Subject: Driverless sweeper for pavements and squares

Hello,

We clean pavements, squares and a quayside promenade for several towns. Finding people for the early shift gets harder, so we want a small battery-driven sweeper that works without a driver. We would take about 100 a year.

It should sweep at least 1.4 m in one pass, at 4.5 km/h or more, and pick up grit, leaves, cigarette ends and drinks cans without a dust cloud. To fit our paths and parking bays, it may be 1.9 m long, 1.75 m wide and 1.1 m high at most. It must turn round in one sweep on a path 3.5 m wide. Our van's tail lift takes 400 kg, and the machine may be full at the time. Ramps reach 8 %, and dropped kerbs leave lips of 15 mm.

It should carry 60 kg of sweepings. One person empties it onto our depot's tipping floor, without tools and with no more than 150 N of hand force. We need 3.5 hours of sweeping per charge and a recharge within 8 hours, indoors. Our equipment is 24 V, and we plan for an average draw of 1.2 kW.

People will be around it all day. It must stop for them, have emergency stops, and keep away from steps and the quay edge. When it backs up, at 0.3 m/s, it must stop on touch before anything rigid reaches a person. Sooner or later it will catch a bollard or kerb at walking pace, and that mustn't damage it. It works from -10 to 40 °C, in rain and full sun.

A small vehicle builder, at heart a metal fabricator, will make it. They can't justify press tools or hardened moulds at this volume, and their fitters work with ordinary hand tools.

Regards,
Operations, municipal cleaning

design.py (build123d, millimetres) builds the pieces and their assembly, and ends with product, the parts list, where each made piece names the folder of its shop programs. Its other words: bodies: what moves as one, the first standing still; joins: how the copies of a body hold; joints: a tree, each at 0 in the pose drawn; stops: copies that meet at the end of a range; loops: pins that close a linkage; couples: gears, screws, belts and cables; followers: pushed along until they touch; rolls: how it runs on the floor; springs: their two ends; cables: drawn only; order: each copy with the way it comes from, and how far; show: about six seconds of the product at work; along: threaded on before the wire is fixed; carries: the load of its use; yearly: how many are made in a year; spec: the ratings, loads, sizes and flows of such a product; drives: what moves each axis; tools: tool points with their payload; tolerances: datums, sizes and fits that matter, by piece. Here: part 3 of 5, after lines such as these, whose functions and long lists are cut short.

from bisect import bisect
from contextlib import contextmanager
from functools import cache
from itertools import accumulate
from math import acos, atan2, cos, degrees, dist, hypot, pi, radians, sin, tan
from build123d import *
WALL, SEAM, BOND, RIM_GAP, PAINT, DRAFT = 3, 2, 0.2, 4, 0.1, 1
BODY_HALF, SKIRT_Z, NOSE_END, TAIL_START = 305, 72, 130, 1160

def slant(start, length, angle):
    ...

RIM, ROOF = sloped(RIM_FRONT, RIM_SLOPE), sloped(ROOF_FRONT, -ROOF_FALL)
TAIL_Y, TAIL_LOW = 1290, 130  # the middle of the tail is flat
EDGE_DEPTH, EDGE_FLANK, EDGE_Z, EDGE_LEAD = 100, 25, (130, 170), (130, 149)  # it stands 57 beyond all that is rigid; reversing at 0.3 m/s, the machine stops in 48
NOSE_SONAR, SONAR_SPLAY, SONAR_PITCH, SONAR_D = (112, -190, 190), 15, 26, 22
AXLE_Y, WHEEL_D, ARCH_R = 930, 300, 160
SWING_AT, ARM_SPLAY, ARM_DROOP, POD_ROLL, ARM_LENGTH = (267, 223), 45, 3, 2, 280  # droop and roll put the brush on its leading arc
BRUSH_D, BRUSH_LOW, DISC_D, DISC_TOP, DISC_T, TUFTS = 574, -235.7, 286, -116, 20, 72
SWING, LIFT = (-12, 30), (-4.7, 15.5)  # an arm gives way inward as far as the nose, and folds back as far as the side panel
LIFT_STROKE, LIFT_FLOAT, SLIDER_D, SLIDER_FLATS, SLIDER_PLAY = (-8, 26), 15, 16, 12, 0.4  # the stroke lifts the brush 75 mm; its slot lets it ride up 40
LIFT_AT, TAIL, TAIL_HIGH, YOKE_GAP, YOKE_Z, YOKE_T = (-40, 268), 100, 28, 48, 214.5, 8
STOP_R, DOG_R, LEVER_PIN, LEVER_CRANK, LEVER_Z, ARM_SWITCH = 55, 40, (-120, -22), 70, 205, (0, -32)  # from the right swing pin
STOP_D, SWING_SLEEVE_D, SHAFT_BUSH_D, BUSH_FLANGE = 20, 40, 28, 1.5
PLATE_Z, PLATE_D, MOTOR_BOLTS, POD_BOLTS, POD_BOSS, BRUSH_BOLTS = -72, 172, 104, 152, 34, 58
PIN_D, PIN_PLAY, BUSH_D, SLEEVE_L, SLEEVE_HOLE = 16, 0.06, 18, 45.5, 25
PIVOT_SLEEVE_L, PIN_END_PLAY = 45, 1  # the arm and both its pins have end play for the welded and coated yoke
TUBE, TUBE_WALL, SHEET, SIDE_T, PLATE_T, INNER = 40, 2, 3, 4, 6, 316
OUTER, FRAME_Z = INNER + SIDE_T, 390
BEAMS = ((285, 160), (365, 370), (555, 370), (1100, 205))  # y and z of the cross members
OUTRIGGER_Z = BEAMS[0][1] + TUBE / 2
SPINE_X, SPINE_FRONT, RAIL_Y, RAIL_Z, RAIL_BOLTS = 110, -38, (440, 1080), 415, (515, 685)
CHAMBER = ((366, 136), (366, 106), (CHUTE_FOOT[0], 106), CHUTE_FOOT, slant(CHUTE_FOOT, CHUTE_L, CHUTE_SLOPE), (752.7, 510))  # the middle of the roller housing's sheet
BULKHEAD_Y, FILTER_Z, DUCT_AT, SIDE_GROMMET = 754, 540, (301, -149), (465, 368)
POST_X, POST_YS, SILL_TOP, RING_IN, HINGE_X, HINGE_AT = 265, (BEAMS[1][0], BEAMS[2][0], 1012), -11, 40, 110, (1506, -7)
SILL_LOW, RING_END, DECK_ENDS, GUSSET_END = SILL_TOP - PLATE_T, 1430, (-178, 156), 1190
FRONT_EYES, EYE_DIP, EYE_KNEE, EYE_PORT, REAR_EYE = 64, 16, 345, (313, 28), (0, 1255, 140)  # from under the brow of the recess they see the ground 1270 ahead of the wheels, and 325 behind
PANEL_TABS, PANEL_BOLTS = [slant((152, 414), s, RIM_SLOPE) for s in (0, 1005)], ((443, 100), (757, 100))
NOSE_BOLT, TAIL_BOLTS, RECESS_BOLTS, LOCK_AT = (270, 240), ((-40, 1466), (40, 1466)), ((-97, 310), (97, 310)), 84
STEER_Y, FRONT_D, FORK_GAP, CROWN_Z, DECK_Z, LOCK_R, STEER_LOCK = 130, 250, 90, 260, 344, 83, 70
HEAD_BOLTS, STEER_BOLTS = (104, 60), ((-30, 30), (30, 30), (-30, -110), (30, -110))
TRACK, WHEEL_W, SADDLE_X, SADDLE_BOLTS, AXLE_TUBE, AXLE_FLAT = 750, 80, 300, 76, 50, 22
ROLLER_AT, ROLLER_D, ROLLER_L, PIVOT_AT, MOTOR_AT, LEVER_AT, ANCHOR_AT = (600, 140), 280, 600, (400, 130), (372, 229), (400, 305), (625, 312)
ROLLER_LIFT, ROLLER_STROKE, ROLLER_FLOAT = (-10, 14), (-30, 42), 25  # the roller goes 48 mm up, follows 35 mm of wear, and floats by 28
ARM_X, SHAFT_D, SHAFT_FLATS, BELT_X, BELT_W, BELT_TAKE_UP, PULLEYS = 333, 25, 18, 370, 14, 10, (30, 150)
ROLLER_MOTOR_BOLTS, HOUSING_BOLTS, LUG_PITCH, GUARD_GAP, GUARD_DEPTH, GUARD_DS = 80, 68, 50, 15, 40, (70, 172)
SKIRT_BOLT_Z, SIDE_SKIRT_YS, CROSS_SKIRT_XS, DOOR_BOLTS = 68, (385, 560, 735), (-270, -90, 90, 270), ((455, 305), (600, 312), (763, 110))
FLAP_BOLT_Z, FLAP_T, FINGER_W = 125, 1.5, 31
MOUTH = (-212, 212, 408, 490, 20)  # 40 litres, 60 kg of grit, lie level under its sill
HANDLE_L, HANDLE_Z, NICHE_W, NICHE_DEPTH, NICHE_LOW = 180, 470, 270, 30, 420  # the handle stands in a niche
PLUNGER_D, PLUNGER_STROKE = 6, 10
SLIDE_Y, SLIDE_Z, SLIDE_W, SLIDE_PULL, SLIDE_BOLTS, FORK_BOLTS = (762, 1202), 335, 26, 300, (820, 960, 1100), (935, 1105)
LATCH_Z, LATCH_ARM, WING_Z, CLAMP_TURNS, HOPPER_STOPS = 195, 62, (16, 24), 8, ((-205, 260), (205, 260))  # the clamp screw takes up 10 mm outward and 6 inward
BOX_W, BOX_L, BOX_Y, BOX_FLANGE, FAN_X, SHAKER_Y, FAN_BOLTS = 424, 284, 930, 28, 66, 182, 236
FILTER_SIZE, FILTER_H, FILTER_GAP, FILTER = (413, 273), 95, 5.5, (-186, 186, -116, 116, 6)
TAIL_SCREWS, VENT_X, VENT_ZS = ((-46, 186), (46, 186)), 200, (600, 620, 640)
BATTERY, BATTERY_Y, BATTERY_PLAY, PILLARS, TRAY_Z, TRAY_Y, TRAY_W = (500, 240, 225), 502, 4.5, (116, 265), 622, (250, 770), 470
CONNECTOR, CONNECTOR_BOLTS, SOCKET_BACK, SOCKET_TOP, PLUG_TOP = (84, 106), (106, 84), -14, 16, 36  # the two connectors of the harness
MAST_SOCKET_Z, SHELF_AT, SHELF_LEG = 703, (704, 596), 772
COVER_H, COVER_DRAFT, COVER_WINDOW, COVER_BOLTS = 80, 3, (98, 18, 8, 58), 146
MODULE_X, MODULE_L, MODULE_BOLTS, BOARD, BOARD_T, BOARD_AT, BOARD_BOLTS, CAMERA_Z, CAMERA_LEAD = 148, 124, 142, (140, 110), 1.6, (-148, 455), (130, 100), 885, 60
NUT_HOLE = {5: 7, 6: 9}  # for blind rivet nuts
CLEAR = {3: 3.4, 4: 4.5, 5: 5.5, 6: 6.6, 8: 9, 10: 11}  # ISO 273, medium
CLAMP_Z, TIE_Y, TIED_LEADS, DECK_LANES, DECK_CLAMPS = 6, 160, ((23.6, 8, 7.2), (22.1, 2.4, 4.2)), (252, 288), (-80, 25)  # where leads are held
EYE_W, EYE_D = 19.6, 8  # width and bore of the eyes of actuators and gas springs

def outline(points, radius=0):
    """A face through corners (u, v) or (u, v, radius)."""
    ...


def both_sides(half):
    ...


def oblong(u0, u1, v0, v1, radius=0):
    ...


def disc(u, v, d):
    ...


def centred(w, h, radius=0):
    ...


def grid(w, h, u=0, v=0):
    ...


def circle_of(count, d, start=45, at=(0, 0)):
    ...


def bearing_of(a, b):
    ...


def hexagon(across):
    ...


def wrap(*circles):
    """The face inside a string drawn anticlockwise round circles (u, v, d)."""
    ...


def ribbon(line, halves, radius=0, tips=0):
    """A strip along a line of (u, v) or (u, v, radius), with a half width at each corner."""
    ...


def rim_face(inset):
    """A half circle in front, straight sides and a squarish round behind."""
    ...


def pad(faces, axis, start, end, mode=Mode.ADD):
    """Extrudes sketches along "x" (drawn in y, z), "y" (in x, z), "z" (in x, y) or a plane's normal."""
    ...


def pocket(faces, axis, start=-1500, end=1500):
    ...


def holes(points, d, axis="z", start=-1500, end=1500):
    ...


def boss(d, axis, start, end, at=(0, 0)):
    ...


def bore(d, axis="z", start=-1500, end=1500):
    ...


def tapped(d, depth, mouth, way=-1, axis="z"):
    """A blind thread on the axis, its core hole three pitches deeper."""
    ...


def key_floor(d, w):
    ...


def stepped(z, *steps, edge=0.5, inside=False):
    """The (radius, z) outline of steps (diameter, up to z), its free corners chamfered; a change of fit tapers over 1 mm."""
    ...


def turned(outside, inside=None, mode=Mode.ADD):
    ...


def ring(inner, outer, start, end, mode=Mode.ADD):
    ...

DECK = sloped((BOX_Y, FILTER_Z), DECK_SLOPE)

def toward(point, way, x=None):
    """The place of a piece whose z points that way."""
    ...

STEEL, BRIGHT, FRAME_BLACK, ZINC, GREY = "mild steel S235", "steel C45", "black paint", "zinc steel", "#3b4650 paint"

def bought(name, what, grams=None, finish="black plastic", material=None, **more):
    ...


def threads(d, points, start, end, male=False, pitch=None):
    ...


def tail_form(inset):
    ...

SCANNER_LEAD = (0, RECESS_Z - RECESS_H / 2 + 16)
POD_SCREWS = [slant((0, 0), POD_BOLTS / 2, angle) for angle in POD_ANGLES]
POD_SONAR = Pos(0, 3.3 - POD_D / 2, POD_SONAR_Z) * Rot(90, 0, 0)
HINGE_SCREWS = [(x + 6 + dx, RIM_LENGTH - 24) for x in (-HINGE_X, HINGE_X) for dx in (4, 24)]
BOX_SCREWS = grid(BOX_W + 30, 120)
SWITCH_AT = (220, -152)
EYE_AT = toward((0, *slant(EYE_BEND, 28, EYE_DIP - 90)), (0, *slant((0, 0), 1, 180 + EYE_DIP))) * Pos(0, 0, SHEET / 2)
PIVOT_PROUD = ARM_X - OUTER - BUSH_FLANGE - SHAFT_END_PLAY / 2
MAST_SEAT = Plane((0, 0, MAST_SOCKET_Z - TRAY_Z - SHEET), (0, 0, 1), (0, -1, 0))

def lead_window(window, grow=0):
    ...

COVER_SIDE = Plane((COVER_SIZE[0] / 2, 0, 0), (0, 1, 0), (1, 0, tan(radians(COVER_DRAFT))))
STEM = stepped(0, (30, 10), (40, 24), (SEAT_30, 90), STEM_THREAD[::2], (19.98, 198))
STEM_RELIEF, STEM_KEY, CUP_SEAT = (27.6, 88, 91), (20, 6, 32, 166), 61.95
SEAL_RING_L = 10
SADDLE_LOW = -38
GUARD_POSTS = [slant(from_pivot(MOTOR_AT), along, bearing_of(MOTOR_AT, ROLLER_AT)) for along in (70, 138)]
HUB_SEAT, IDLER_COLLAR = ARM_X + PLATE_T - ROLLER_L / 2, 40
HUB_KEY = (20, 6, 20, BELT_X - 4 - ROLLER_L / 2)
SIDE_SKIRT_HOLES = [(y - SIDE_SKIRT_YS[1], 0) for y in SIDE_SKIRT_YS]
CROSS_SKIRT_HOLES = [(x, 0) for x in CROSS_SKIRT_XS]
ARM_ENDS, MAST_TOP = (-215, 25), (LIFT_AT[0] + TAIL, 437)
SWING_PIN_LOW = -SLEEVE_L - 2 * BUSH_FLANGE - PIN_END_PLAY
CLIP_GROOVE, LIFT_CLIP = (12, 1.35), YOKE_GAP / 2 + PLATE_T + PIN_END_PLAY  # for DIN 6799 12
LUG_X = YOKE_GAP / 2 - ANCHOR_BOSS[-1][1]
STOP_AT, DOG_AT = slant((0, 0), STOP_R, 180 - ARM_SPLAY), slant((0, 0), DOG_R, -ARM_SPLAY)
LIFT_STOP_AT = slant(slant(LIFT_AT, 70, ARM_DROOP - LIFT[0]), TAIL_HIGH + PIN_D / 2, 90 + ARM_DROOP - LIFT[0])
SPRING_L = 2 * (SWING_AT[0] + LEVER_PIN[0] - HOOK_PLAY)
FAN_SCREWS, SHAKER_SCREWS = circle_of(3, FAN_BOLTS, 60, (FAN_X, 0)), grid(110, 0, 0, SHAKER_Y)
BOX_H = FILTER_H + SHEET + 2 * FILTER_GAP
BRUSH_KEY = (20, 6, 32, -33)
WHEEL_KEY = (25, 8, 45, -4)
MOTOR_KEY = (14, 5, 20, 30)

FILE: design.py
@bought("Ultrasonic sensor", "potted twin ultrasonic ranging sensor 12 V, RS485, IP67", 35, "white plastic")
def make_ultrasonic_sensor():
    with BuildPart() as piece:
        pad(centred(54, 26, 6), "z", -22, -6)
        pad([disc(*p, SONAR_D - 0.1) for p in grid(SONAR_PITCH, 0)], "z", -6, 4)
        holes(grid(SONAR_PITCH, 0), SONAR_D - 5, "z", 3, 4)
    return piece.part


@bought("Safety edge", "self-adhesive safety edge 40 x 100, foam in a rubber skin, trips within 5 mm and gives 70, 8.2 kOhm, IP67, 680 long", 550, "black rubber", "foam")
def make_safety_edge():  # its switching chamber is drawn solid
    with BuildPart() as piece:
        half = BODY_HALF + EDGE_FLANK
        pad(outline(both_sides(((half, TAIL_START + 40, 10), (half, TAIL_Y + EDGE_DEPTH, 160)))), "z", *EDGE_Z)
        add(tail_form(-BOND), mode=Mode.SUBTRACT)
    return piece.part


@bought("Camera", "wide-angle camera 12 V 2 W, Ethernet", 110)
def make_camera():
    with BuildPart() as piece:
        pad(centred(70, 24, 4), "z", 0, 3)
        pad(centred(38, 34, 4), "z", 0, 34)
        boss(24, "z", 34, 52)
        holes(grid(56, 0), CLEAR[5])
    return piece.part


def panel_thread(length):
    return {"threads": threads(22, [(0, 0)], 0, -length, True, 1.5)}


COLLAR_H = 28
STOP_BUTTON = "emergency stop button 22 mm, 40 mm head, two NC contacts, IP67"


@bought("Stop button", STOP_BUTTON, 50, "#f2b21c plastic", **panel_thread(16))
def make_stop_button():
    with BuildPart() as piece:
        turned(((10, -45), (10, -16), (11, -16), (11, 0), (17, 0), (20, 6, 6), (20, COLLAR_H - 3, 3), (11, COLLAR_H)))
    return piece.part


@bought("Stop button head", STOP_BUTTON, 15, "#e0401c plastic")
def make_stop_button_head():
    with BuildPart() as piece:
        turned(((10, COLLAR_H), (20, COLLAR_H + 4), (20, COLLAR_H + 14, 7)))
    return piece.part


@bought("Beacon", "LED beacon lamp, amber, 24 V 5 W, M22 stud", 130, "#f2661c plastic", **panel_thread(18))
def make_beacon():
    with BuildPart() as piece:
        turned(((11, -18), (11, 0), (42, 0), (42, 8, 2), (40, 9), (33, 38, 36), (13, 52), (13, 62, 4)))
    return piece.part


@bought("Satellite antenna", "GNSS dome antenna 160, M22 stud, IP67", 350, "white plastic", **panel_thread(18))
def make_satellite_antenna():
    with BuildPart() as piece:
        turned(((11, -18), (11, 0), (80, 0), (80, 7, 4), (44, 32, 70)))
    return piece.part


@bought("Antenna", "radio puck antenna, M22 stud", 90, "#30363e plastic", **panel_thread(18))
def make_antenna():
    with BuildPart() as piece:
        turned(((11, -18), (11, 0), (24, 0), (22, 13, 7)))
    return piece.part


@bought("Key switch", "key switch 22 mm, 24 V 10 A, IP67, potted leads", 70, "chrome", **panel_thread(16))
def make_key_switch():
    with BuildPart() as piece:
        turned(stepped(-40, (20, -16), (22, 0), (30, 8)))
        pocket(centred(2.5, 12), "z", 2, 8)
    return piece.part


@bought("Charging socket", "charging socket 22 mm with cap and pilot contact, 29 V 25 A, IP67, potted leads", 60, **panel_thread(16))
def make_charging_socket():
    with BuildPart() as piece:
        turned(stepped(-40, (20, -16), (22, 0), (34, 4), (28, 16)))
    return piece.part


@bought("Hood release", "keyed pull knob 22 mm with 2 m of Bowden cable", 160, "chrome", **panel_thread(16))
def make_hood_release():
    with BuildPart() as piece:
        turned(stepped(-40, (12, -16), (22, 0), (30, 3), (14, 9), (26, 16)))
        pocket(centred(2.5, 12), "z", 10, 16)
    return piece.part


@bought("Ground sensor", "time-of-flight distance sensor M22, 12 V, 2 m, RS485, IP67", 40, **panel_thread(16))
def make_ground_sensor():
    with BuildPart() as piece:
        turned(stepped(-30, (20, -16), (22, 0), (28, 5)))
        bore(16, "z", 4, 5)
    return piece.part


@bought("Panel nut", "panel nut M22x1.5", 6, threads=threads(22, [(0, 0)], 0, 6, pitch=1.5))
def make_panel_nut():
    with BuildPart() as piece:
        pad(hexagon(27), "z", 0, 6)
        bore(22)
    return piece.part


WING_LATCH = "quarter-turn wing latch with detent, wing tapped M8, stainless"
PLUNGER = "index plunger M10, sprung pin 6, stroke 10, stainless"


@bought("Latch body", WING_LATCH, 60, "stainless steel", "stainless steel", **panel_thread(18))
def make_latch_body():
    with BuildPart() as piece:
        turned(stepped(-18, (22, 0), (30, 4)))
        bore(14.06, "z", -14, 4)
    return piece.part


@bought("Latch nut", "stainless panel nut M22x1.5", 12, "stainless steel", "stainless steel", threads=threads(22, [(0, 0)], 0, 6, pitch=1.5))
def make_latch_nut():  # it carries the clamp screw's moment into the tail bracket
    with BuildPart() as piece:
        add(make_panel_nut())
    return piece.part


@bought("Latch wing", WING_LATCH, 190, "stainless steel", "stainless steel", threads=threads(8, [(0, LATCH_ARM)], *WING_Z))
def make_latch_wing():
    with BuildPart() as piece:
        boss(14, "z", -14, 5)
        boss(26, "z", 4.1, WING_Z[0])
        pad(wrap((0, 0, 28), (0, LATCH_ARM, 20)), "z", *WING_Z)
        holes([(0, LATCH_ARM)], 8)
    return piece.part


@bought("Clamp screw", "star knob screw 32 M8x28 with thrust point, nylon patch", 35, material="stainless steel", threads=threads(8, [(0, 0)], 30, 6, True))
def make_clamp_screw():
    with BuildPart() as piece:
        turned(stepped(2, (6, 6), (8, 30), (14, 33), (32, 43)))
        holes(circle_of(7, 37), 10)
    return piece.part


@bought("Thrust pad", "push-on thrust pad 20 for a point of 6", 12, "stainless steel", "stainless steel")
def make_thrust_pad():
    with BuildPart() as piece:
        turned(((10, 0), (10, 3), (6, 6)))
        bore(6, "z", 2, 6)
    return piece.part


@bought("Plunger body", PLUNGER, 12, "stainless steel", "stainless steel", threads=threads(10, [(0, 0)], 0, -PLATE_T, True))
def make_plunger_body():
    with BuildPart() as piece:
        boss(10, "z", -PLATE_T, 0)
        pad(hexagon(13), "z", 0, 7)
        bore(PLUNGER_D + 0.06)
    return piece.part


@bought("Plunger pin", PLUNGER, 14, material="stainless steel")
def make_plunger_pin():
    with BuildPart() as piece:
        turned(stepped(0.5 - PLATE_T - PLUNGER_STROKE, (PLUNGER_D, 7), (13, 15), (25, 21)))
    return piece.part


@bought("Trunnion collar", "slit clamp collar 20 x 40 x 15 with its screw", 100, ZINC, "steel")
def make_trunnion_collar():  # it keeps the fork on its trunnion when the slides are drawn out
    with BuildPart() as piece:
        turned(stepped(0, (40, 15)), stepped(0, (STOP_D, 15), inside=True))
        pocket(oblong(0, 21, -0.8, 0.8), "z")
        boss(6, "y", -8, 8, (15, 7.5))
    return piece.part


BOLT_LOCK = "slam bolt lock with gear motor 24 V 8 W, 100 N, sprung shut, with hood switch and cable release"


@bought("Hood lock", BOLT_LOCK, 220, ZINC, "steel")
def make_hood_lock():
    with BuildPart() as piece:
        pad(centred(62, 24, 4), "z", 0, 3)
        pad(centred(30, 64, 3), "z", 0, 26)
        holes([(0, 16.2)], 10.06, "y")
        holes(grid(48, 0), CLEAR[5])
    return piece.part


@bought("Lock bolt", BOLT_LOCK, 40, "steel", "steel")
def make_lock_bolt():
    with BuildPart() as piece:
        boss(10, "y", -54, 48, (0, 16.2))
        pocket(outline(((-54, 12.5), (-41, 22), (-54, 22))), "x")
    return piece.part


HINGE = "flag hinge 80 mm, stainless"


def hinge_leaf(side):
    reach = HINGE_SCREWS[0][1] - HINGE_AT[0]
    pad(outline([(side * x, y) for x, y in ((0.2, 0), (0.2, reach - 10), (40, reach - 10), (40, reach + 14), (19.8, -10), (19.8, 0))]), "z", -side * 4, -side)
    boss(16, "x", side * 0.2, side * 19.8)
    holes([(side * x, reach) for x in (10, 30)], CLEAR[5])


@bought("Fixed hinge leaf", HINGE, 65, "stainless steel", "stainless steel", threads=[{"male": False, "d": 6, "pitch": 1, "from": [0.2, 0, 0], "to": [19.8, 0, 0]}])
def make_fixed_hinge_leaf():
    with BuildPart() as piece:
        hinge_leaf(1)
        bore(6, "x")
    return piece.part


@bought("Hood hinge leaf", HINGE + ", loose leaf", 60, "stainless steel", "stainless steel")
def make_hood_hinge_leaf():
    with BuildPart() as piece:
        hinge_leaf(-1)
        bore(EYE_D + 0.03, "x")
        bore(14, "x", -20, -19.6)
    return piece.part


@bought("Hopper handle", "bridge handle 180, M6 inserts", 120, threads=threads(6, grid(HANDLE_L, 0), 0, 14))
def make_hopper_handle():
    with BuildPart() as piece:
        pad(ribbon(both_sides(((HANDLE_L / 2, 0), (HANDLE_L / 2, 42))), [8] * 4, 20), "y", -11, 11)
        holes(grid(HANDLE_L, 0), 6, "z", 0, 14)
    return piece.part


def star_knob(neck):
    turned(((6, 0), (6, neck), (12.5, neck + 1), (12.5, neck + 9, 1)))
    holes(circle_of(7, 29), 8)


@bought("Door knob", "star knob screw DIN 6336 25 M6x16", 14, threads=threads(6, [(0, 0)], 0, -16, True))
def make_door_knob():
    with BuildPart() as piece:
        star_knob(7)
        boss(6, "z", -16, 0)
    return piece.part


@bought("Filter knob", "star knob nut DIN 6336 25 M6, through thread with locking ring", 10, threads=threads(6, [(0, 0)], 0, 16))
def make_filter_knob():
    with BuildPart() as piece:
        star_knob(7)
        bore(6)
    return piece.part


@bought("Hood seal", "self-adhesive hollow EPDM sponge strip 12 x 11", 90, "black rubber", "foam")
def make_hood_seal():  # 11 high in a gap of 8; drawn solid
    with BuildPart() as piece:
        pad((rim_face(8) & oblong(-400, 400, 0, RING_END + 16)).face(), "z", SILL_TOP, -0.1)  # at the rear it passes ahead of the hinges
        pocket((rim_face(20) & oblong(-400, 400, 0, RING_END + 4)).face(), "z")
    return piece.part


@bought("Rim seal", "self-adhesive EPDM sponge strip 8 x 6", 40, "black rubber", "foam")
def make_rim_seal():
    with BuildPart() as piece:
        pad(rim_face(4), "z", 0, RIM_GAP + 2)
        pocket(rim_face(12), "z")
    return piece.part


@bought("Battery pad", "self-adhesive EPDM sponge strip 400 x 40 x 6", 15, "black rubber", "foam")
def make_battery_pad():
    with BuildPart() as piece:
        pad(centred(400, 40), "z", 0, 6)
    return piece.part


@bought("Battery side pad", "self-adhesive EPDM sponge strip 200 x 20 x 6", 4, "black rubber", "foam")
def make_battery_side_pad():
    with BuildPart() as piece:
        pad(centred(200, 20), "z", 0, 6)
    return piece.part


def grommet(grip, r=12):
    turned(((r, -2), (r + 1, 0), (r, 0), (r, grip), (r + 3, grip), (r + 3, grip + 2)), ((r - 2, -2), (r - 2, grip + 2)))


@bought("Front grommet", "rubber grommet for a 14 hole, 4 grip", 1, "black rubber", "rubber EPDM")
def make_front_grommet():
    with BuildPart() as piece:
        grommet(SIDE_T, 7)
    return piece.part


@bought("Deck grommet", "rubber grommet for a 24 hole, 3 grip", 3, "black rubber", "rubber EPDM")
def make_deck_grommet():
    with BuildPart() as piece:
        grommet(SHEET)
    return piece.part


@bought("Side grommet", "rubber grommet for a 24 hole, 4 grip", 3, "black rubber", "rubber EPDM")
def make_side_grommet():
    with BuildPart() as piece:
        grommet(SIDE_T)
    return piece.part


HARNESS = "keyed modular connector 84 x 106, IP65, with 150 A, 40 A, signal, Ethernet and coaxial modules"
JACK_SCREWS = grid(CONNECTOR_BOLTS[0], 0)


def plug_nose(grow=0):
    x, y = (side / 2 - 4 + grow for side in CONNECTOR)
    return outline(((-x, -y), (x, -y), (x, y - 8), (x - 8, y), (-x, y)), 2)


@bought("Harness socket", f"panel socket of a {HARNESS}", 380, "aluminium", "aluminium", threads=threads(5, JACK_SCREWS, SOCKET_TOP, SHEET))
def make_harness_socket():  # its contacts are left off
    with BuildPart() as piece:
        pad(centred(*CONNECTOR, 4), "z", SOCKET_BACK, SOCKET_TOP)
        pad(centred(CONNECTOR_BOLTS[0] + 14, CONNECTOR[1] + 6, 6), "z", 0, SHEET)
        pad([disc(*p, 12) for p in JACK_SCREWS], "z", 0, SOCKET_TOP)
        pocket(plug_nose(0.2), "z", 4, SOCKET_TOP)
        holes(JACK_SCREWS, 5, "z", SHEET, SOCKET_TOP)
        holes(grid(*CONNECTOR_BOLTS), CLEAR[5])
    return piece.part


@bought("Harness plug", f"plug of a {HARNESS}, with a seal that grips each lead", 320, "dark grey paint", "aluminium")
def make_harness_plug():
    with BuildPart() as piece:
        pad(plug_nose(), "z", 4.5, SOCKET_TOP)
        chamfer(piece.faces().sort_by(Axis.Z)[0].edges(), 1)
        pad(centred(*CONNECTOR, 4), "z", SOCKET_TOP, PLUG_TOP)
        pad(wrap(*((*p, 16) for p in JACK_SCREWS)), "z", SOCKET_TOP, SOCKET_TOP + 4)
        holes(JACK_SCREWS, CLEAR[5])
    return piece.part


@bought("Board grommet", "split membrane grommet 98 x 18, 3 grip, pierced for each lead, which it grips", 15, "black rubber", "rubber EPDM")
def make_board_grommet():
    with BuildPart() as piece:
        for grow, start, end in ((1, -WALL - 1, -WALL), (0, -WALL, 0), (3, 0, 2)):
            pad(lead_window(COVER_WINDOW, grow), COVER_SIDE, start, end)
        pocket([disc(y - BOARD_AT[1], COVER_WINDOW[3], d) for y, d in BOARD_LEADS], "x")
    return piece.part


@bought("Cable clip", "self-adhesive cable clip 9, hinged", 3, "black plastic", "PA6")
def make_cable_clip():
    with BuildPart() as piece:
        pad(centred(20, 20, 3), "z", 0, 1.5)
        pad(oblong(-7, 7, 0, 13, 1), "y", -6, 6)
        pocket(oblong(-4.6, 4.6, CLAMP_Z - 4.5, CLAMP_Z + 4.5, 2), "y")
    return piece.part


@bought("Cable clamp", "self-adhesive flat cable clamp 25, hinged", 5, "black plastic", "PA6")
def make_cable_clamp():
    with BuildPart() as piece:
        pad(centred(44, 20, 3), "z", 0, 2)
        pad(oblong(-16, 16, 0, 11, 1), "y", -6, 6)
        pocket(oblong(-12.5, 12.5, CLAMP_Z - 2, CLAMP_Z + 2), "y")
    return piece.part


@bought("Cable tie", "cable tie 4.8 x 200, UV stable", 1, "black plastic", "PA6", flexible=True)
def make_cable_tie():
    with BuildPart() as piece:
        corner = TUBE / 2 - 2 * TUBE_WALL
        around = [(corner, -corner, 4 * TUBE_WALL), TIED_LEADS[0], *((i * corner, j * corner, 4 * TUBE_WALL) for i, j in ((1, 1), (-1, 1), (-1, -1)))]
        pad([wrap(*((u, v, d + 2.4) for u, v, d in around)), oblong(-4, 4, TUBE / 2, TUBE / 2 + 6)], "y", -2.4, 2.4)
        pocket(wrap(*around), "y")
    return piece.part


@bought("Hopper switch", "diffuse optical proximity switch M8x1, 24 V, NPN, range 20 mm", 20, "stainless steel", threads=threads(8, [(0, 0)], 0, -8, True, 1))
def make_hopper_switch():
    with BuildPart() as piece:
        boss(8, "z", -8, 30)
        pad(hexagon(13), "z", 0, 4)
    return piece.part


@bought("Arm switch", "inductive proximity switch M8x1, 24 V, range 3 mm, IP67", 20, "stainless steel", threads=threads(8, [(0, 0)], 0, -19.5, True, 1))
def make_arm_switch():  # the centring lever uncovers it when the arm is folded back by 5 degrees
    with BuildPart() as piece:
        boss(8, "z", -19.5, 12)
        pad(hexagon(13), "z", 0, 4)
    return piece.part


# ---------------------------------------------------------------- standard parts
@bought("Bearing 2RS inner ring", "BEARING 6204")  # 6204-2RS; balls and seals are drawn with the outer ring
def make_bearing_2rs_inner_ring():
    with BuildPart() as piece:
        ring(20, 28.6, 0, 14)
    return piece.part


@bought("Bearing 2RS outer ring", "BEARING 6204")
def make_bearing_2rs_outer_ring():
    with BuildPart() as piece:
        turned(stepped(0, (47, 14), edge=0.3), ((14.6, 0), (14.6, 14)))
    return piece.part


@bought("Arm bush", "flanged polymer plain bearing 16 x 18 x 17", 2, "#c8b88a plastic", "acetal (POM)")
def make_arm_bush():
    with BuildPart() as piece:
        ring(PIN_D, BUSH_D + 0.06, -16, 0)
        ring(PIN_D, 24, 0, 1)
    return piece.part


@bought("Shaft bush", "flanged polymer plain bearing 25 x 28 x 16.5", 4, "#c8b88a plastic", "acetal (POM)")
def make_shaft_bush():
    with BuildPart() as piece:
        ring(SHAFT_D + 0.1, SHAFT_BUSH_D + 0.08, -15, 0)
        ring(SHAFT_D + 0.1, 35, 0, BUSH_FLANGE)
    return piece.part


@bought("Clip", "DIN6799 12")
def make_clip():
    with BuildPart() as piece:
        ring(12, 23, 0, 1.3)
        pocket(oblong(0, 12, -5.1, 5.1), "z")
    return piece.part


@bought("Lever bush", "flanged polymer plain bearing 8 x 10 x 9", 1, "#c8b88a plastic", "acetal (POM)")
def make_lever_bush():
    with BuildPart() as piece:
        ring(EYE_D + 0.05, EYE_D + 2.06, -YOKE_T, 0)
        ring(EYE_D + 0.05, 15, 0, 1)
    return piece.part


@bought("Drive pin", "grooved pin ISO 8740 8x24", 9, "stainless steel", "stainless steel")
def make_drive_pin():  # its three raised grooves grip the hole; they are left off
    with BuildPart() as piece:
        turned(stepped(0, (8, 24)))
    return piece.part


NUT_GRIP, NUT_LENGTH, STUD_LENGTH = 5, {5: 12, 6: 14}, {5: 15, 6: 18}


@cache
def make_rivet_nut(d):  # its small head and its bulge as set are left off
    with BuildPart() as piece:
        ring(d, NUT_HOLE[d], -NUT_LENGTH[d], 0)
        bore(CLEAR[d], "z", -NUT_GRIP, 0)
    return piece.part


@cache
def make_stud(d):
    with BuildPart() as piece:
        turned(((d / 2, 0), (d / 2, STUD_LENGTH[d] - 0.6), (d / 2 - 0.6, STUD_LENGTH[d])))
    return piece.part


@cache
def make_lock_nut(d):  # ISO 7040
    across, body, high = {5: (8, 4.7, 6.2), 6: (10, 5.2, 7)}[d]
    with BuildPart() as piece:
        pad(hexagon(across), "z", 0, body)
        turned(((0.47 * across, body), (0.4 * across, high)))
        bore(d)
    return piece.part


@bought("Switch nut", "ISO4035 M8x1")
def make_switch_nut():
    with BuildPart() as piece:
        pad(hexagon(13), "z", 0, 4)
        bore(8)
    return piece.part


@bought("Insert", "INSERT M5x8")
def make_insert():
    with BuildPart() as piece:
        ring(5, 6, -8, 0)
    return piece.part


POD_POST = POD_BOSS - PLATE_Z - PLATE_T


def hex_standoff(name, length):
    bought(name, f"hexagon standoff M5 x {length}, male and female, nylon patch", round(0.36 * length + 1), ZINC, "steel",
           threads=threads(5, [(0, 0)], 0, -8, True) + threads(5, [(0, 0)], length, length - 10))
    return name


@cache
def make_hex_standoff(length):
    with BuildPart() as piece:
        pad(hexagon(8), "z", 0, length)
        boss(5, "z", -8, 0)
        tapped(5, 10, length)
    return piece.part

@bought("Standoff", "STANDOFF M3x12")
def make_standoff():
    with BuildPart() as piece:
        ring(3, 4.2, 0, 12)
    return piece.part


@cache
def make_screw(d, length):  # ISO 4762
    head, key = {3: (5.5, 2.5), 5: (8.5, 4), 6: (10, 5), 8: (13, 6), 10: (16, 8)}[d]
    with BuildPart() as piece:
        turned(((0.4 * d, -length), (d / 2, 0.1 * d - length), (d / 2, 0), (head / 2, 0), (head / 2, 0.9 * d), (head / 2 - 0.1 * d, d)))
        pocket(hexagon(key), "z", 0.45 * d, d)
    return piece.part


@cache
def make_button_screw(d, length):  # ISO 7380
    head, key = {5: (9.5, 3), 6: (10.5, 4)}[d]
    with BuildPart() as piece:
        turned(((0.4 * d, -length), (d / 2, 0.1 * d - length), (d / 2, 0), (head / 2, 0), (head / 2, 0.1 * d), (0.4 * head, 0.36 * d, 3), (0.24 * head, 0.55 * d)))
        pocket(hexagon(key), "z", 0.2 * d, d)
    return piece.part


WASHERS = {5: (5.5, 18, 2), 6: (6.6, 22, 2), 8: (9, 28, 3), 10: (11, 34, 3)}  # ISO 7094


@cache
def make_washer(d):
    with BuildPart() as piece:
        ring(*WASHERS[d][:2], 0, WASHERS[d][2])
    return piece.part


def shoulder_screw(length):
    turned(stepped(-11, (6, 0), (EYE_D - 0.03, length), (13, length + 5.5), edge=0.2))
    pocket(hexagon(4), "z", length + 2, length + 6)


@bought("Shoulder screw", "shoulder screw ISO 7379 8x20 M6, thread lock", 16, "blackened steel", "steel", threads=threads(6, [(0, 0)], 0, -11, True))
def make_shoulder_screw():
    with BuildPart() as piece:
        shoulder_screw(20)
    return piece.part


@bought("Lever screw", "shoulder screw ISO 7379 8x10 M6, thread lock", 12, "blackened steel", "steel", threads=threads(6, [(0, 0)], 0, -11, True))
def make_lever_screw():
    with BuildPart() as piece:
        shoulder_screw(10)
    return piece.part


@cache
def make_key(w, length):  # DIN 6885 A
    with BuildPart() as piece:
        pad(wrap((0, (w - length) / 2, w), (0, (length - w) / 2, w)), "x", 0, min(w, 7))
    return piece.part

# ---------------------------------------------------------------- where each copy goes, in the order of assembly
UP, DOWN, RIGHT, LEFT, FORE, AFT, HERE = (0, 0, 1), (0, 0, -1), (1, 0, 0), (-1, 0, 0), (0, -1, 0), (0, 1, 0), Location()
SIDES = {"right": 1, "left": -1}
AT, BODIES, JOINS, ORDER = {}, {"frame": []}, [], []
BENCH = [(ORDER, HERE, "frame")]  # the steps, coordinates and body of what is being built


def spot(frame, point=(0, 0, 0)):
    return [round(v, 3) for v in (frame * Pos(*point)).position]


def heading(frame, way=UP):
    return tuple(round(v, 9) for v in ((frame * Pos(*way)).position - frame.position).normalized())


def step(copies, way, travel, **more):
    steps, frame, _ = BENCH[-1]
    if isinstance(way, list):
        steps.append({"put": copies, "path": [[v * hypot(*move) for v in heading(frame, move)] for move in way], **more})
    else:
        steps.append({"put": copies, **({"from": heading(frame, way), "travel": travel} if steps and "in_place" not in more else {}), **more})


def copy(piece, at=HERE, body=None, **joins):
    AT.setdefault(piece, []).append(BENCH[-1][1] * at)
    name = f"{piece}-{len(AT[piece])}"
    BODIES.setdefault(body or BENCH[-1][2], []).append(name)
    JOINS.extend([name, other, kind] for kind, others in joins.items() for other in others)
    return name


def put(piece, places=HERE, way=UP, travel=100, body=None, **joins):
    names = [copy(piece, at, body, **joins) for at in (places if isinstance(places, list) else [places])]
    step(names, way, travel)
    return names


def bearing(at, way, inner_body, outer_body, seat=()):
    rings = [copy("Bearing 2RS inner ring", at, inner_body), copy("Bearing 2RS outer ring", at, outer_body, press=seat)]
    step(rings, way, 60)
    return rings[:1]


def screws(d, length, points, way=UP, body=None, button=False, washer=False, frame=HERE, path=None):
    name = f"{'Button screw' if button else 'Screw'} M{d}x{length}" + ", nylon patch" * (d > 3)
    bought(name, f"{'ISO7380' if button else 'ISO4762'} M{d}x{length}")
    places = [frame * toward(point, way) for point in points]
    if washer:
        bought(f"Washer M{d}", f"extra large washer ISO 7094 M{d}", {5: 4, 6: 5, 8: 13, 10: 19}[d], ZINC, "steel")
        put(f"Washer M{d}", places, path or heading(frame, way), 20, body)
    put(name, [at * Pos(0, 0, WASHERS[d][2] if washer else 0) for at in places], path or heading(frame, way), length + 10, body)


def rivet_nuts(d, points, way, sheet, frame=HERE):
    bought(f"Rivet nut M{d}", f"blind rivet nut M{d}, knurled, small countersunk head", {5: 1.7, 6: 3.7}[d], ZINC, "steel", threads=threads(d, [(0, 0)], -NUT_GRIP, -NUT_LENGTH[d]))
    put(f"Rivet nut M{d}", [frame * toward(point, way) for point in points], heading(frame, way), 20, crimp=sheet)


def studs(d, points, sheet, frame=HERE):
    bought(f"Stud M{d}", f"STUD M{d}x{STUD_LENGTH[d]}")
    put(f"Stud M{d}", [frame * Pos(*point) for point in points], heading(frame, DOWN), 25, press=sheet)


def lock_nuts(d, points):
    bought(f"Lock nut M{d}", f"ISO7040 M{d}")
    put(f"Lock nut M{d}", [Pos(*point) for point in points], UP, 20)


def key(shaft_at, seat, body=None):
    d, w, length, z = seat
    bought(f"Key {w}x{length}", f"parallel key DIN 6885 A {w}x{min(w, 7)}x{length}", round(w * w * length / 140), "steel", "steel")
    put(f"Key {w}x{length}", shaft_at * Pos(key_floor(d, w), 0, z), heading(shaft_at, RIGHT), 20, body)


@contextmanager
def group(name, way=UP, travel=100, frame=HERE, body=None, **more):
    """What is built on the bench and goes in as one."""
    BENCH.append(([], BENCH[-1][1] * frame, body or BENCH[-1][2]))
    yield
    steps = BENCH.pop()[0]
    BENCH[-1][0].append({"group": name, "steps": steps})
    step([f"@{name}"], way, travel, **more)


@contextmanager
def within(frame):
    """Steps on the machine, in other coordinates."""
    BENCH.append((BENCH[-1][0], BENCH[-1][1] * frame, BENCH[-1][2]))
    yield
    BENCH.pop()


def level(points, z):
    return [(*p, z) for p in points]


def flank(points, x):
    return [(x, *p) for p in points]


def upright(points, y):
    return [(x, y, z) for x, z in points]


def by_swing(side, point, z):
    return side * (SWING_AT[0] + point[0]), SWING_AT[1] + point[1], z


JOINTS, LOOPS, DRIVES, STOPS, FOLLOWERS = [], [], [], [], []


def joint(name, kind, on, at, axis, moves=None, **more):
    frame = BENCH[-1][1]
    JOINTS.append({"name": name, "type": kind, "on": on, "moves": moves or name, "at": spot(frame, at), "axis": heading(frame, axis), **more})


def drive(name, by, rated, peak, speed, brake=False):
    DRIVES.append({"joint": name, "by": by, "rated": rated, "peak": peak, "speed": speed, "brake": brake})


def strut(name, case, rod, foot, head, on, moves, stroke, way, travel=60, **more):
    """An actuator or gas spring between two pins that lie along x."""
    along = Vector(head) - Vector(foot)
    parts = [copy(case, toward(foot, along, RIGHT), f"{name} case"), copy(rod, toward(head, along, RIGHT), f"{name} rod")]
    step(parts, way, travel)
    joint(f"{name} case", "hinge", on, foot, RIGHT)
    joint(name, "slide", f"{name} case", foot, along, f"{name} rod", range=stroke, **more)
    LOOPS.append({"between": [f"{name} rod", moves], "at": spot(BENCH[-1][1], head), "axis": heading(BENCH[-1][1], RIGHT)})
    return parts


def actuator(name, pieces, foot, head, on, arm, lever, stroke, slot, side, *then):
    """It pushes a slider against the end of the lever's slot. To sweep it draws back by half the slot, and the brush rests by its weight."""
    slider, out = f"{name} slider", (side, 0, 0)
    seats = [toward((x - side * 10, y, z), out) for x, y, z in (foot, head)]
    joint(f"{name} float", "slide", arm, spot(seats[1], (0, 0, -PLATE_T / 2)), slot, slider, range=[0, round(hypot(*slot))], holds_by="load")
    STOPS.extend({"joint": f"{name} float", "at": end, "between": BODIES[slider] + lever} for end in JOINTS[-1]["range"])
    parts = strut(f"{name} actuator", *pieces, foot, head, on, slider, stroke, [(side * 12, 0, 0), *then], after={f"{name} float": 0})
    drive(f"{name} actuator", parts, 500, 750, 8, brake=True)
    for seat, body in zip(seats, (on, slider)):
        put("Shoulder screw", seat, [(side * 32, 0, 0), *then], body=body)


def panel_fitting(piece, at, head=None):
    step([copy(name, at) for name in (piece, head) if name], heading(at), 60)
    put("Panel nut", at * Pos(0, 0, -WALL - 6), heading(at, DOWN), 50)


def harness_socket(at, sheet):
    with within(at):
        studs(5, level(grid(*CONNECTOR_BOLTS), -SHEET), sheet)
        put("Harness socket", HERE, UP, 40)
        lock_nuts(5, level(grid(*CONNECTOR_BOLTS), SHEET))


# The frame is MIG welded in a jig.
right_plate = put("Right side plate", Pos(INNER + SIDE_T / 2, 0, 0))
beams = put("Cross member", [Pos(0, *at) for at in BEAMS], LEFT, weld=right_plate)
bulkhead = put("Bulkhead", Pos(0, BULKHEAD_Y, 0), LEFT, weld=right_plate)
put("Hopper stop", [toward(at, AFT) for at in upright(HOPPER_STOPS, BULKHEAD_Y + SHEET)], AFT, weld=bulkhead)
housing = put("Roller housing", HERE, LEFT, 700, weld=right_plate + bulkhead)
deck = put("Filter deck", DECK.location, UP, weld=right_plate + bulkhead)
put("Hopper rail", Pos(0, SLIDE_BOLTS[1], SLIDE_Z), LEFT, weld=right_plate)
left_plate = put("Left side plate", Pos(-INNER - SIDE_T / 2, 0, 0), LEFT, weld=beams + bulkhead + housing + deck)
put("Hopper rail", Pos(0, SLIDE_BOLTS[1], SLIDE_Z) * Rot(0, 180, 0), AFT, 400, weld=left_plate)
put("Roller anchor", toward((OUTER, *ANCHOR_AT), RIGHT), RIGHT, weld=right_plate)
side_rails, pivot_bosses, outriggers, swing_sleeves = {}, {}, {}, {}
for side, plate in ((1, right_plate), (-1, left_plate)):
    side_rails[side] = put("Side rail", Pos(side * (OUTER + TUBE / 2), RAIL_Y[0], RAIL_Z) * Rot(0, 90 - side * 90, 0), (side, 0, 0), weld=plate)
    put("Axle pad", Pos(side * SADDLE_X, AXLE_Y, WHEEL_D / 2 + AXLE_FLAT) * Rot(0, 0, 90 - side * 90), DOWN, weld=plate)
    pivot_bosses[side] = put("Pivot boss", toward((side * OUTER, *PIVOT_AT), (side, 0, 0)), (side, 0, 0), weld=plate)
    outriggers[side] = put("Outrigger", Pos(by_swing(side, (0, 0), OUTRIGGER_Z + YOKE_T / 2)) * Rot(0, 90 - side * 90, 0), FORE, weld=beams[:1])
    swing_sleeves[side] = put("Swing sleeve", Pos(side * SWING_AT[0], SWING_AT[1], YOKE_Z - BUSH_FLANGE), weld=outriggers[side])
    put("Anchor boss", Pos(by_swing(side, LEVER_PIN, OUTRIGGER_Z + YOKE_T)), weld=outriggers[side])
spines = put("Spine", [Pos(side * SPINE_X, SPINE_FRONT, BEAMS[1][1]) for side in (1, -1)], FORE, weld=beams[1:2])
put("Battery bearer", [Pos(side * SPINE_X, BEAMS[1][0] + TUBE / 2, BEAMS[1][1]) for side in (1, -1)], weld=beams[1:3])
put("Steering deck", Pos(0, STEER_Y, DECK_Z), DOWN, weld=spines)
front_plate = put("Front plate", Pos(0, SPINE_FRONT, 0), FORE, weld=spines)
put("Sensor bracket", [Pos(side * FRONT_EYES, 0, 0) for side in (1, -1)], UP, weld=front_plate)
battery_tray = put("Battery tray", Pos(0, BATTERY_Y, FRAME_Z), weld=beams[1:3] + housing)
pillars = put("Battery pillar", [Pos(*p, FRAME_Z) for p in grid(*PILLARS, 0, BATTERY_Y)], weld=battery_tray)
shelf = put("Connector shelf", weld=pillars[1::2] + deck)
tail_bracket = put("Tail bracket", HERE, AFT, weld=beams[3:])
posts = [name for piece, y, z, foot in zip(("Front post", "Middle post", "Rear post"), POST_YS, (FRAME_Z, FRAME_Z, FILTER_Z), (beams[1:2], beams[2:3], deck))
         for name in put(piece, [Pos(side * (POST_X + PLATE_T / 2), y, z) for side in (1, -1)], weld=foot)]
sill = put("Sill", RIM.location, UP, 300, weld=posts + front_plate)
for side in (1, -1):
    put("Panel tab", [Pos(side * (BODY_HALF - WALL - PLATE_T / 2), y, z - 12) for y, z in PANEL_TABS], (side, 0, 0), weld=sill)

# Rivet nuts, studs, bushes, seals, sensors and skirts go into the coated frame.
ON_DECK, DECK_UP, DECK_DOWN = DECK.location, heading(DECK.location), heading(DECK.location, DOWN)
rivet_nuts(5, [(OUTER, y, SKIRT_BOLT_Z) for y in SIDE_SKIRT_YS], RIGHT, right_plate)
rivet_nuts(5, [(x, CHAMBER[0][0] - SHEET / 2, FLAP_BOLT_Z) for x in CROSS_SKIRT_XS], FORE, housing)
rivet_nuts(5, [(x, BULKHEAD_Y + SHEET, SKIRT_BOLT_Z) for x in CROSS_SKIRT_XS], AFT, bulkhead)
rivet_nuts(6, flank(DOOR_BOLTS, -OUTER), LEFT, left_plate)
rivet_nuts(6, upright(RECESS_BOLTS, SPINE_FRONT - SIDE_T), FORE, front_plate)
rivet_nuts(6, upright(TAIL_SCREWS, TAIL_Y - WALL - BOND), AFT, tail_bracket)
studs(6, level(BOX_SCREWS, -SHEET), deck, ON_DECK)
for side in (1, -1):
    x, y = side * SWING_AT[0], SWING_AT[1]
    rivet_nuts(6, [(side * (OUTER + TUBE), at, RAIL_Z) for at in RAIL_BOLTS], (side, 0, 0), side_rails[side])
    put("Shaft bush", toward((side * (OUTER + PIVOT_PROUD), *PIVOT_AT), (side, 0, 0)), (side, 0, 0), press=pivot_bosses[side])
    put("Shaft bush", Pos(x, y, YOKE_Z - BUSH_FLANGE), press=swing_sleeves[side])
    put("Shaft bush", toward((x, y, YOKE_Z - BUSH_FLANGE - SLEEVE_L), DOWN), DOWN, press=swing_sleeves[side])
    put("Arm switch", toward(by_swing(side, ARM_SWITCH, OUTRIGGER_Z), DOWN), DOWN, 40)
    put("Switch nut", Pos(by_swing(side, ARM_SWITCH, OUTRIGGER_Z + YOKE_T)), UP, 40)
    for piece, lane in zip(("Cable clip", "Cable clamp"), DECK_LANES):
        put(piece, [ON_DECK * Pos(side * lane, along) for along in DECK_CLAMPS], DECK_UP, 20, glue=deck)
GUSSET_CLAMP = toward((-POST_X, 1120, 650), RIGHT)
put("Cable clamp", GUSSET_CLAMP, RIGHT, 20, glue=posts[-1:])
EYES = [*(Pos(side * FRONT_EYES, 0, 0) * EYE_AT for side in (1, -1)), toward(REAR_EYE, DOWN)]
for at in EYES:
    panel_fitting("Ground sensor", at)
CONNECTORS = [Pos(0, *SHELF_AT), Pos(0, TRAY_Y[0], TRAY_Z + SHEET) * MAST_SEAT.location]
harness_socket(CONNECTORS[0], shelf)
put("Deck grommet", ON_DECK * Pos(*DUCT_AT, -SHEET), DECK_UP, 30)
put("Side grommet", toward((INNER, *SIDE_GROMMET), RIGHT), RIGHT)
put("Front grommet", toward((0, SPINE_FRONT - SIDE_T, SCANNER_LEAD[1]), AFT), AFT, 30)
put("Hopper switch", ON_DECK * Pos(*SWITCH_AT), DECK_UP)
put("Switch nut", ON_DECK * Pos(*SWITCH_AT, -SHEET - 4), DECK_DOWN, 20)
put("Mouth seal", Pos(0, BULKHEAD_Y + SHEET, sum(MOUTH[2:4]) / 2) * Rot(-90, 0, 0), AFT, 600, glue=bulkhead)
put("Airway seal", ON_DECK * toward((0, 0, -SHEET), DOWN), [(0, 0, -30), (0, 600, 0)], glue=deck)


def skirt(piece, strip, at, points, t=SHEET):
    put(piece, at, [heading(at), (0, 0, -60)])
    put(f"{strip} skirt strip", at * Pos(0, 0, t), [heading(at), (0, 0, -60)])
    screws(5, 16, level(points, t + SHEET), button=True, frame=at)


skirt("Front flap", "Cross", toward((0, CHAMBER[0][0] - SHEET / 2, FLAP_BOLT_Z), FORE), CROSS_SKIRT_HOLES, FLAP_T)
skirt("Cross skirt", "Cross", toward((0, BULKHEAD_Y + SHEET, SKIRT_BOLT_Z), AFT, LEFT), CROSS_SKIRT_HOLES)
skirt("Side skirt", "Side", toward((OUTER, SIDE_SKIRT_YS[1], SKIRT_BOLT_Z), RIGHT), SIDE_SKIRT_HOLES)

# Steering
with group("steering", DOWN, 400, Pos(0, STEER_Y, 0), "fork"):
    joint("steering", "hinge", "frame", (0, 0, DECK_Z - 27), UP, "fork", range=[-STEER_LOCK, STEER_LOCK])
    joint("front wheel", "hinge", "fork", (0, 0, FRONT_D / 2), RIGHT)
    crown = put("Fork crown", Pos(0, 0, CROWN_Z) * Rot(0, 0, 180))
    stem = put("Steering stem", Pos(0, 0, CROWN_Z), weld=crown)
    put("Fork leg", [Pos(side * (FORK_GAP / 2 + 4), 0, FRONT_D / 2) for side in (1, -1)], DOWN, weld=crown)
    put("Steering stop", Pos(0, -LOCK_R, CROWN_Z), weld=crown)
    seal = put("Stem seal", Pos(0, 0, CROWN_Z + 14), UP, 220, "frame")
    put("Bearing cone", Pos(0, 0, CROWN_Z + 24), UP, 220, press=stem)
    with group("head", UP, 220, body="frame"):
        head = put("Head tube", Pos(0, 0, DECK_Z), press=seal)
        put("Bearing cup", Pos(0, 0, CROWN_Z + 24), DOWN, press=head)
        put("Bearing cup", toward((0, 0, DECK_Z + PLATE_T), DOWN), press=head)
    put("Bearing cone", toward((0, 0, DECK_Z + PLATE_T), DOWN), UP, 160, press=stem)
    put("Stem collar", Pos(0, 0, DECK_Z + PLATE_T), UP, 140)
    put("Stem seal", toward((0, 0, DECK_Z + PLATE_T + 8.5), DOWN), UP, 140, "frame", press=head)
    put("Stem nut", Pos(0, 0, DECK_Z + PLATE_T + SEAL_RING_L), UP, 140)
    with group("front wheel", DOWN, 160, toward((0, 0, FRONT_D / 2), RIGHT)):
        step(hub := [copy("Front wheel", body="front wheel"), copy("Front tyre", body="front wheel")], UP, 0)
        put("Front axle")
        for way in (UP, DOWN):
            bearing(toward((0, 0, 0), way) * Pos(0, 0, 16), way, "fork", "front wheel", hub[:1])
            put("Axle spacer", toward((0, 0, 0), way) * Pos(0, 0, 30), way)
    for side in (1, -1):
        screws(10, 25, [(side * (FORK_GAP / 2 + 8), 0, FRONT_D / 2)], (side, 0, 0))
STEER_TOP = Pos(0, STEER_Y, FRAME_Z + PLATE_T)
put("Steering spacer", [Pos(*p, DECK_Z + PLATE_T) for p in grid(*HEAD_BOLTS, 0, STEER_Y)])
put("Steering motor plate", Pos(0, STEER_Y, FRAME_Z))
screws(8, 65, level(grid(*HEAD_BOLTS), 0), frame=STEER_TOP)
key(Pos(0, STEER_Y, CROWN_Z), STEM_KEY, "fork")
step(parts := [copy("Steering gearmotor", STEER_TOP), copy("Steering output", STEER_TOP, "fork")], UP, 100)
drive("steering", parts, 40, 70, 60)
screws(6, 16, level(STEER_BOLTS, 10), frame=STEER_TOP)
put("Encoder magnet", Pos(0, STEER_Y, CROWN_Z + STEM[-1][1]), body="fork", glue=stem)
put("Steering encoder", STEER_TOP * Pos(0, 0, 58))
screws(5, 12, level(grid(60, 0), 61), frame=STEER_TOP)

# Rear axle
AXLE = Pos(0, AXLE_Y, WHEEL_D / 2)
WHEELS = {hand: AXLE * toward((side * TRACK / 2, 0, 0), (side, 0, 0)) for hand, side in SIDES.items()}
step(transaxle := [copy("Transaxle", AXLE), *(copy("Half shaft", at, f"{hand} wheel") for hand, at in WHEELS.items())], DOWN, 150)
put("Saddle clamp", [AXLE * Pos(side * SADDLE_X, 0, 0) for side in (1, -1)], DOWN)
screws(10, 70, level(grid(2 * SADDLE_X, SADDLE_BOLTS), SADDLE_LOW), DOWN, frame=AXLE)
for (hand, at), shaft in zip(WHEELS.items(), transaxle[1:]):
    joint(body := f"{hand} wheel", "hinge", "frame", spot(at), RIGHT)
    drive(body, [transaxle[0], shaft], 36, 80, 540, brake=True)  # one motor and one brake serve both wheels through the differential; each lists its half
    key(at, WHEEL_KEY, body)
    step([copy("Rear wheel", at, body), copy("Rear tyre", at, body)], heading(at), 100)
    screws(10, 25, [(0, 0, 28)], body=body, washer=True, frame=at)

# Roller unit
joint("roller lift", "hinge", "frame", (0, *PIVOT_AT), RIGHT, "roller arms", range=ROLLER_LIFT)
joint("roller motor", "hinge", "roller arms", (ARM_X, *MOTOR_AT), LEFT)
joint("roller", "hinge", "roller arms", (0, *ROLLER_AT), LEFT)
put("Cross shaft", Pos(0, *PIVOT_AT), RIGHT, 800, "roller arms")
DRIVE_END, IDLER_END, ROLLER_MOTOR = toward((ROLLER_L / 2, *ROLLER_AT), RIGHT), toward((-ROLLER_L / 2, *ROLLER_AT), LEFT), toward((ARM_X, *MOTOR_AT), RIGHT)
ROLLER_MOTOR *= Rot(0, 0, bearing_of(MOTOR_AT, ROLLER_AT))


def roller_bearing(piece, side, end):
    seat = end * Pos(0, 0, HUB_SEAT)
    put("Bearing housing", seat)
    inner = bearing(seat, (-side, 0, 0), "roller", "roller arms")
    put(piece, Pos(side * (ARM_X + PLATE_T / 2), *PIVOT_AT), (-side, 0, 0))
    screws(6, 12, level(circle_of(4, HOUSING_BOLTS), 6), frame=seat)
    return inner


with group("drive arm", RIGHT, 300, body="roller arms"):
    inner = roller_bearing("Drive arm", 1, DRIVE_END)
    step(parts := [copy("Roller motor", ROLLER_MOTOR), copy("Roller motor shaft", ROLLER_MOTOR, "roller motor")], LEFT, 80)
    screws(6, 16, level(circle_of(4, ROLLER_MOTOR_BOLTS), PLATE_T), frame=ROLLER_MOTOR)
    put("Float slider", toward((ARM_X + PLATE_T, *LEVER_AT), RIGHT), LEFT, 20, "roller slider")
drive("roller", parts, 7.5, 13, 3600)
screws(8, 16, [(ARM_X + PLATE_T, *PIVOT_AT)], RIGHT, "roller arms", washer=True)
with group("drive hub", LEFT, 800, body="roller"):
    hub = put("Drive hub", DRIVE_END, press=inner)
    put("Drive pin", [DRIVE_END * Pos(*p, -16) for p in grid(LUG_PITCH, 0)], LEFT, press=hub)
key(ROLLER_MOTOR, MOTOR_KEY, "roller motor")
key(DRIVE_END, HUB_KEY, "roller")
GUARD = toward((ARM_X + PLATE_T + GUARD_GAP + SHEET, *PIVOT_AT), RIGHT)
put(hex_standoff("Inner guard standoff", GUARD_GAP), [GUARD * Pos(*p, -SHEET - GUARD_GAP) for p in GUARD_POSTS], RIGHT, body="roller arms")
put("Guard plate", GUARD * Pos(0, 0, -SHEET), RIGHT, body="roller arms")
put(hex_standoff("Outer guard standoff", GUARD_DEPTH), [GUARD * Pos(*p) for p in GUARD_POSTS], RIGHT, body="roller arms")
for at, pulley, body, d, length in ((ROLLER_MOTOR, "Motor pulley", "roller motor", 5, 12), (DRIVE_END, "Roller pulley", "roller", 8, 16)):
    put(pulley, at * Pos(0, 0, BELT_X - spot(at)[0]), RIGHT, body=body)
    screws(d, length, [(BELT_X + 9, *spot(at)[1:])], RIGHT, body, washer=True)
step([copy("Belt", Pos(BELT_X, 0, 0), "roller arms")], RIGHT, 0, in_place="wound")  # endless, and laid over the pulleys with the motor slid back
put("Belt guard", GUARD, RIGHT, body="roller arms")
screws(5, 12, level(GUARD_POSTS, GUARD_DEPTH + WALL), body="roller arms", button=True, washer=True, frame=GUARD)
put("Roller brush", toward((0, *ROLLER_AT), LEFT), LEFT, 750, "roller")  # the ends of each V row run ahead of its point, and throw the litter inward to the mouth
with group("roller door", LEFT):
    rivet_nuts(5, [(-OUTER - SHEET, y, SKIRT_BOLT_Z) for y in SIDE_SKIRT_YS], LEFT, put("Roller door", Pos(-OUTER, 0, 0)))
    skirt("Side skirt", "Side", toward((-OUTER - SHEET, SIDE_SKIRT_YS[1], SKIRT_BOLT_Z), LEFT, FORE), SIDE_SKIRT_HOLES)
put("Door knob", [toward(at, LEFT) for at in flank(DOOR_BOLTS, -OUTER - SHEET)], LEFT, 30)
with group("idler arm", LEFT, body="roller arms"):
    put("Idler hub", IDLER_END, RIGHT, body="roller", press=roller_bearing("Idler arm", -1, IDLER_END))
    screws(8, 16, [(0, 0, HUB_SEAT + 14)], body="roller", washer=True, frame=IDLER_END)
screws(8, 16, [(-ARM_X - PLATE_T, *PIVOT_AT)], LEFT, "roller arms", washer=True)
actuator("roller", ("Long actuator case", "Long actuator rod"), *flank((ANCHOR_AT, LEVER_AT), ARM_X + PLATE_T + 10), "frame", "roller arms", ["Drive arm-1"],
         ROLLER_STROKE, (0, ROLLER_FLOAT, 0), 1, (50, 0, 0))

# Side brush units
YOKES = {hand: Pos(side * SWING_AT[0], SWING_AT[1], 0) * Rot(0, 0, side * ARM_SPLAY) for hand, side in SIDES.items()}
ARM = Pos(0, *LIFT_AT) * Rot(ARM_DROOP, 0, 0)
PODS = {hand: Pos(0, -ARM_LENGTH, 0) * Rot(0, -side * POD_ROLL, 0) for hand, side in SIDES.items()}
for hand, side in SIDES.items():
    yoke, arm, brush, lever = (f"{hand} {body}" for body in ("yoke", "arm", "brush", "centring lever"))
    pod, over = PODS[hand], Rot(0, 90 - side * 90, 0)
    with group(lever, UP, 40, Pos(by_swing(side, LEVER_PIN, LEVER_Z)), lever):
        joint(lever, "hinge", "frame", (0, 0, 0), (0, 0, -side), range=[0, 22.5])
        blade = put("Centring lever", over)
        put("Lever bush", toward((0, 0, -YOKE_T / 2), DOWN), DOWN, press=blade)
    put("Lever screw", Pos(by_swing(side, LEVER_PIN, LEVER_Z - YOKE_T / 2 - 1)), UP, 30)
    with group(yoke, [(0, 0, 54), (-side * 35, -135, 0), (0, 0, -500)], frame=YOKES[hand], body=yoke):
        floor = put("Yoke floor", Pos(0, 0, YOKE_Z + YOKE_T / 2) * over)
        put("Swing pin", Pos(0, 0, YOKE_Z), DOWN, weld=floor)
        stop, dog = (put(piece, toward((side * u, v, YOKE_Z + YOKE_T), DOWN), DOWN, weld=floor) for piece, (u, v) in (("Swing stop", STOP_AT), ("Swing dog", DOG_AT)))
        put("Short cheek", Pos(-(YOKE_GAP + PLATE_T) / 2, 0, 0), weld=floor)
        mast = put("Tall cheek", Pos((YOKE_GAP + PLATE_T) / 2, 0, 0), weld=floor)
        put("Anchor boss", toward((YOKE_GAP / 2, *MAST_TOP), LEFT), LEFT, weld=mast)
        rest = put("Lift stop", toward((YOKE_GAP / 2 + PLATE_T, *LIFT_STOP_AT), LEFT), RIGHT, weld=mast)
        joint(f"{hand} swing", "hinge", "frame", (0, 0, YOKE_Z - 24), (0, 0, side), yoke, range=SWING)
        with group(arm, FORE, 250, ARM, arm):
            joint(f"{hand} lift", "hinge", yoke, (0, 0, 0), LEFT, arm, range=LIFT)
            joint(brush, "hinge", arm, spot(pod, (0, 0, PLATE_Z)), heading(pod, (0, 0, -side)))
            tube = put("Arm tube")
            sleeve = put("Pivot sleeve", toward((0, 0, 0), RIGHT), RIGHT, weld=tube)
            tail = put("Arm tail", Pos(LUG_X, 0, 0), weld=tube)
            put("Brush motor plate", pod * Pos(0, 0, PLATE_Z), DOWN, weld=put("Arm end plate", pod * Pos(0, ARM_LENGTH + ARM_ENDS[0], 0), FORE, weld=tube))
            for way in (RIGHT, LEFT):
                put("Arm bush", toward((0, 0, 0), way) * Pos(0, 0, PIVOT_SLEEVE_L / 2), way, press=sleeve)
            motor = pod * Pos(0, 0, PLATE_Z + PLATE_T)
            step(parts := [copy("Brush gearmotor", motor), copy("Brush motor shaft", motor, brush)], heading(pod), 120)
            drive(brush, parts, 5.5, 11, 840)
            screws(6, 16, level(circle_of(4, MOTOR_BOLTS), PLATE_Z), DOWN, frame=pod)
            step([copy("Cable tie", Pos(0, TIE_Y - ARM_LENGTH, 0) * Rot(0, 0, 90 + side * 90), tie=tube)], UP, 0, in_place="tied")
            with group(f"{hand} pod", heading(pod), 160, pod):
                cover = put("Pod cover")
                put("Insert", bosses := [toward((*p, POD_BOSS), DOWN) for p in POD_SCREWS], DOWN, press=cover)
                put(hex_standoff("Pod standoff", POD_POST), bosses, DOWN, 130)
                put("Ultrasonic sensor", POD_SONAR, [(0, 40, 0), (0, 0, -80)], glue=cover)
            screws(5, 12, level(POD_SCREWS, PLATE_Z), DOWN, frame=pod)
            key(motor, BRUSH_KEY, brush)
            put("Brush hub", pod * Pos(0, 0, DISC_TOP), heading(pod, DOWN), body=brush)
            screws(8, 16, [(0, 0, DISC_TOP - 4)], DOWN, brush, washer=True, frame=pod)
            step([copy(piece, pod * Pos(0, 0, DISC_TOP), brush) for piece in ("Brush disc", "Brush bristles")], heading(pod, DOWN), 60)
            screws(8, 35, level(circle_of(3, BRUSH_BOLTS, 60), DISC_TOP - DISC_T), DOWN, brush, washer=True, frame=pod)
        put("Lift pin", toward((0, *LIFT_AT), RIGHT), LEFT)
        put("Clip", toward((LIFT_CLIP, *LIFT_AT), RIGHT, DOWN), UP, 40)
        put("Float slider", ARM * toward((LUG_X, TAIL, 0), LEFT, UP), RIGHT, 20, f"{hand} slider")
    with within(YOKES[hand]):
        screws(10, 20, [(0, 0, YOKE_Z + SWING_PIN_LOW)], DOWN, yoke, washer=True)
        actuator(hand, ("Actuator case", "Actuator rod"), (LUG_X - 10, *MAST_TOP), spot(ARM, (LUG_X - 10, TAIL, 0)), yoke, arm, tail, LIFT_STROKE,
                 (0, *slant((0, 0), LIFT_FLOAT, 90 + ARM_DROOP)), -1, (0, 36, 0), (0, 0, 300))
    STOPS += [{"joint": f"{hand} swing", "at": end, "between": stop + outriggers[side]} for end in SWING]
    STOPS.append({"joint": f"{hand} lift", "at": LIFT[0], "between": tail + rest})
    FOLLOWERS.append({"joint": lever, "between": blade + stop + dog, "toward": -1})
HOOKS = [[f"{hand} centring lever", (side * SPRING_L / 2, SWING_AT[1] + LEVER_PIN[1] + LEVER_CRANK, LEVER_Z)] for hand, side in SIDES.items()]
SPRINGS = [{"copy": put("Swing spring", toward(HOOKS[0][1], LEFT, UP), [(0, 60, 0), (0, 0, -260)])[0], "from": HOOKS[0], "to": HOOKS[1]}]

# Filter, shaker and fan. To change the filter, the box comes off by four knobs, a hose clip and the fan's plugs.
seal = put("Filter seal", ON_DECK, DECK_UP, 300, glue=deck)
with group("shaker", DECK_UP, 300, ON_DECK * Pos(0, 0, FILTER_GAP + SHEET)):
    studs(6, level(SHAKER_SCREWS, -SHEET), shaker_frame := put("Shaker frame", Pos(0, 0, -SHEET), glue=seal))
    put("Shaker motor", Pos(0, SHAKER_Y, 0) * Rot(0, 0, 90))
    lock_nuts(6, level(SHAKER_SCREWS, 4))
put("Filter", ON_DECK * Pos(0, 0, FILTER_GAP + SHEET), DECK_UP, 300, rests=shaker_frame)
LID = ON_DECK * Pos(0, 0, BOX_H + SHEET)
with group("filter box", DECK_UP, 300, LID):
    box = put("Filter box", Pos(0, 0, -BOX_H - SHEET))
    studs(6, level(FAN_SCREWS, -SHEET), box)
    put("Filter seal", toward((0, 0, -SHEET), DOWN), DOWN, 120, glue=box)
    step(parts := [copy("Fan housing", Pos(FAN_X, 0, 0)), copy("Fan impeller", Pos(FAN_X, 0, 0), "fan")], UP, 60)
    joint("fan", "hinge", "frame", (FAN_X, 0, 90), DOWN)
    drive("fan", parts, 0.4, 0.6, 25800)
    lock_nuts(6, level(FAN_SCREWS, 4))
put("Filter knob", [ON_DECK * Pos(*p, SHEET) for p in BOX_SCREWS], DECK_UP, 15)
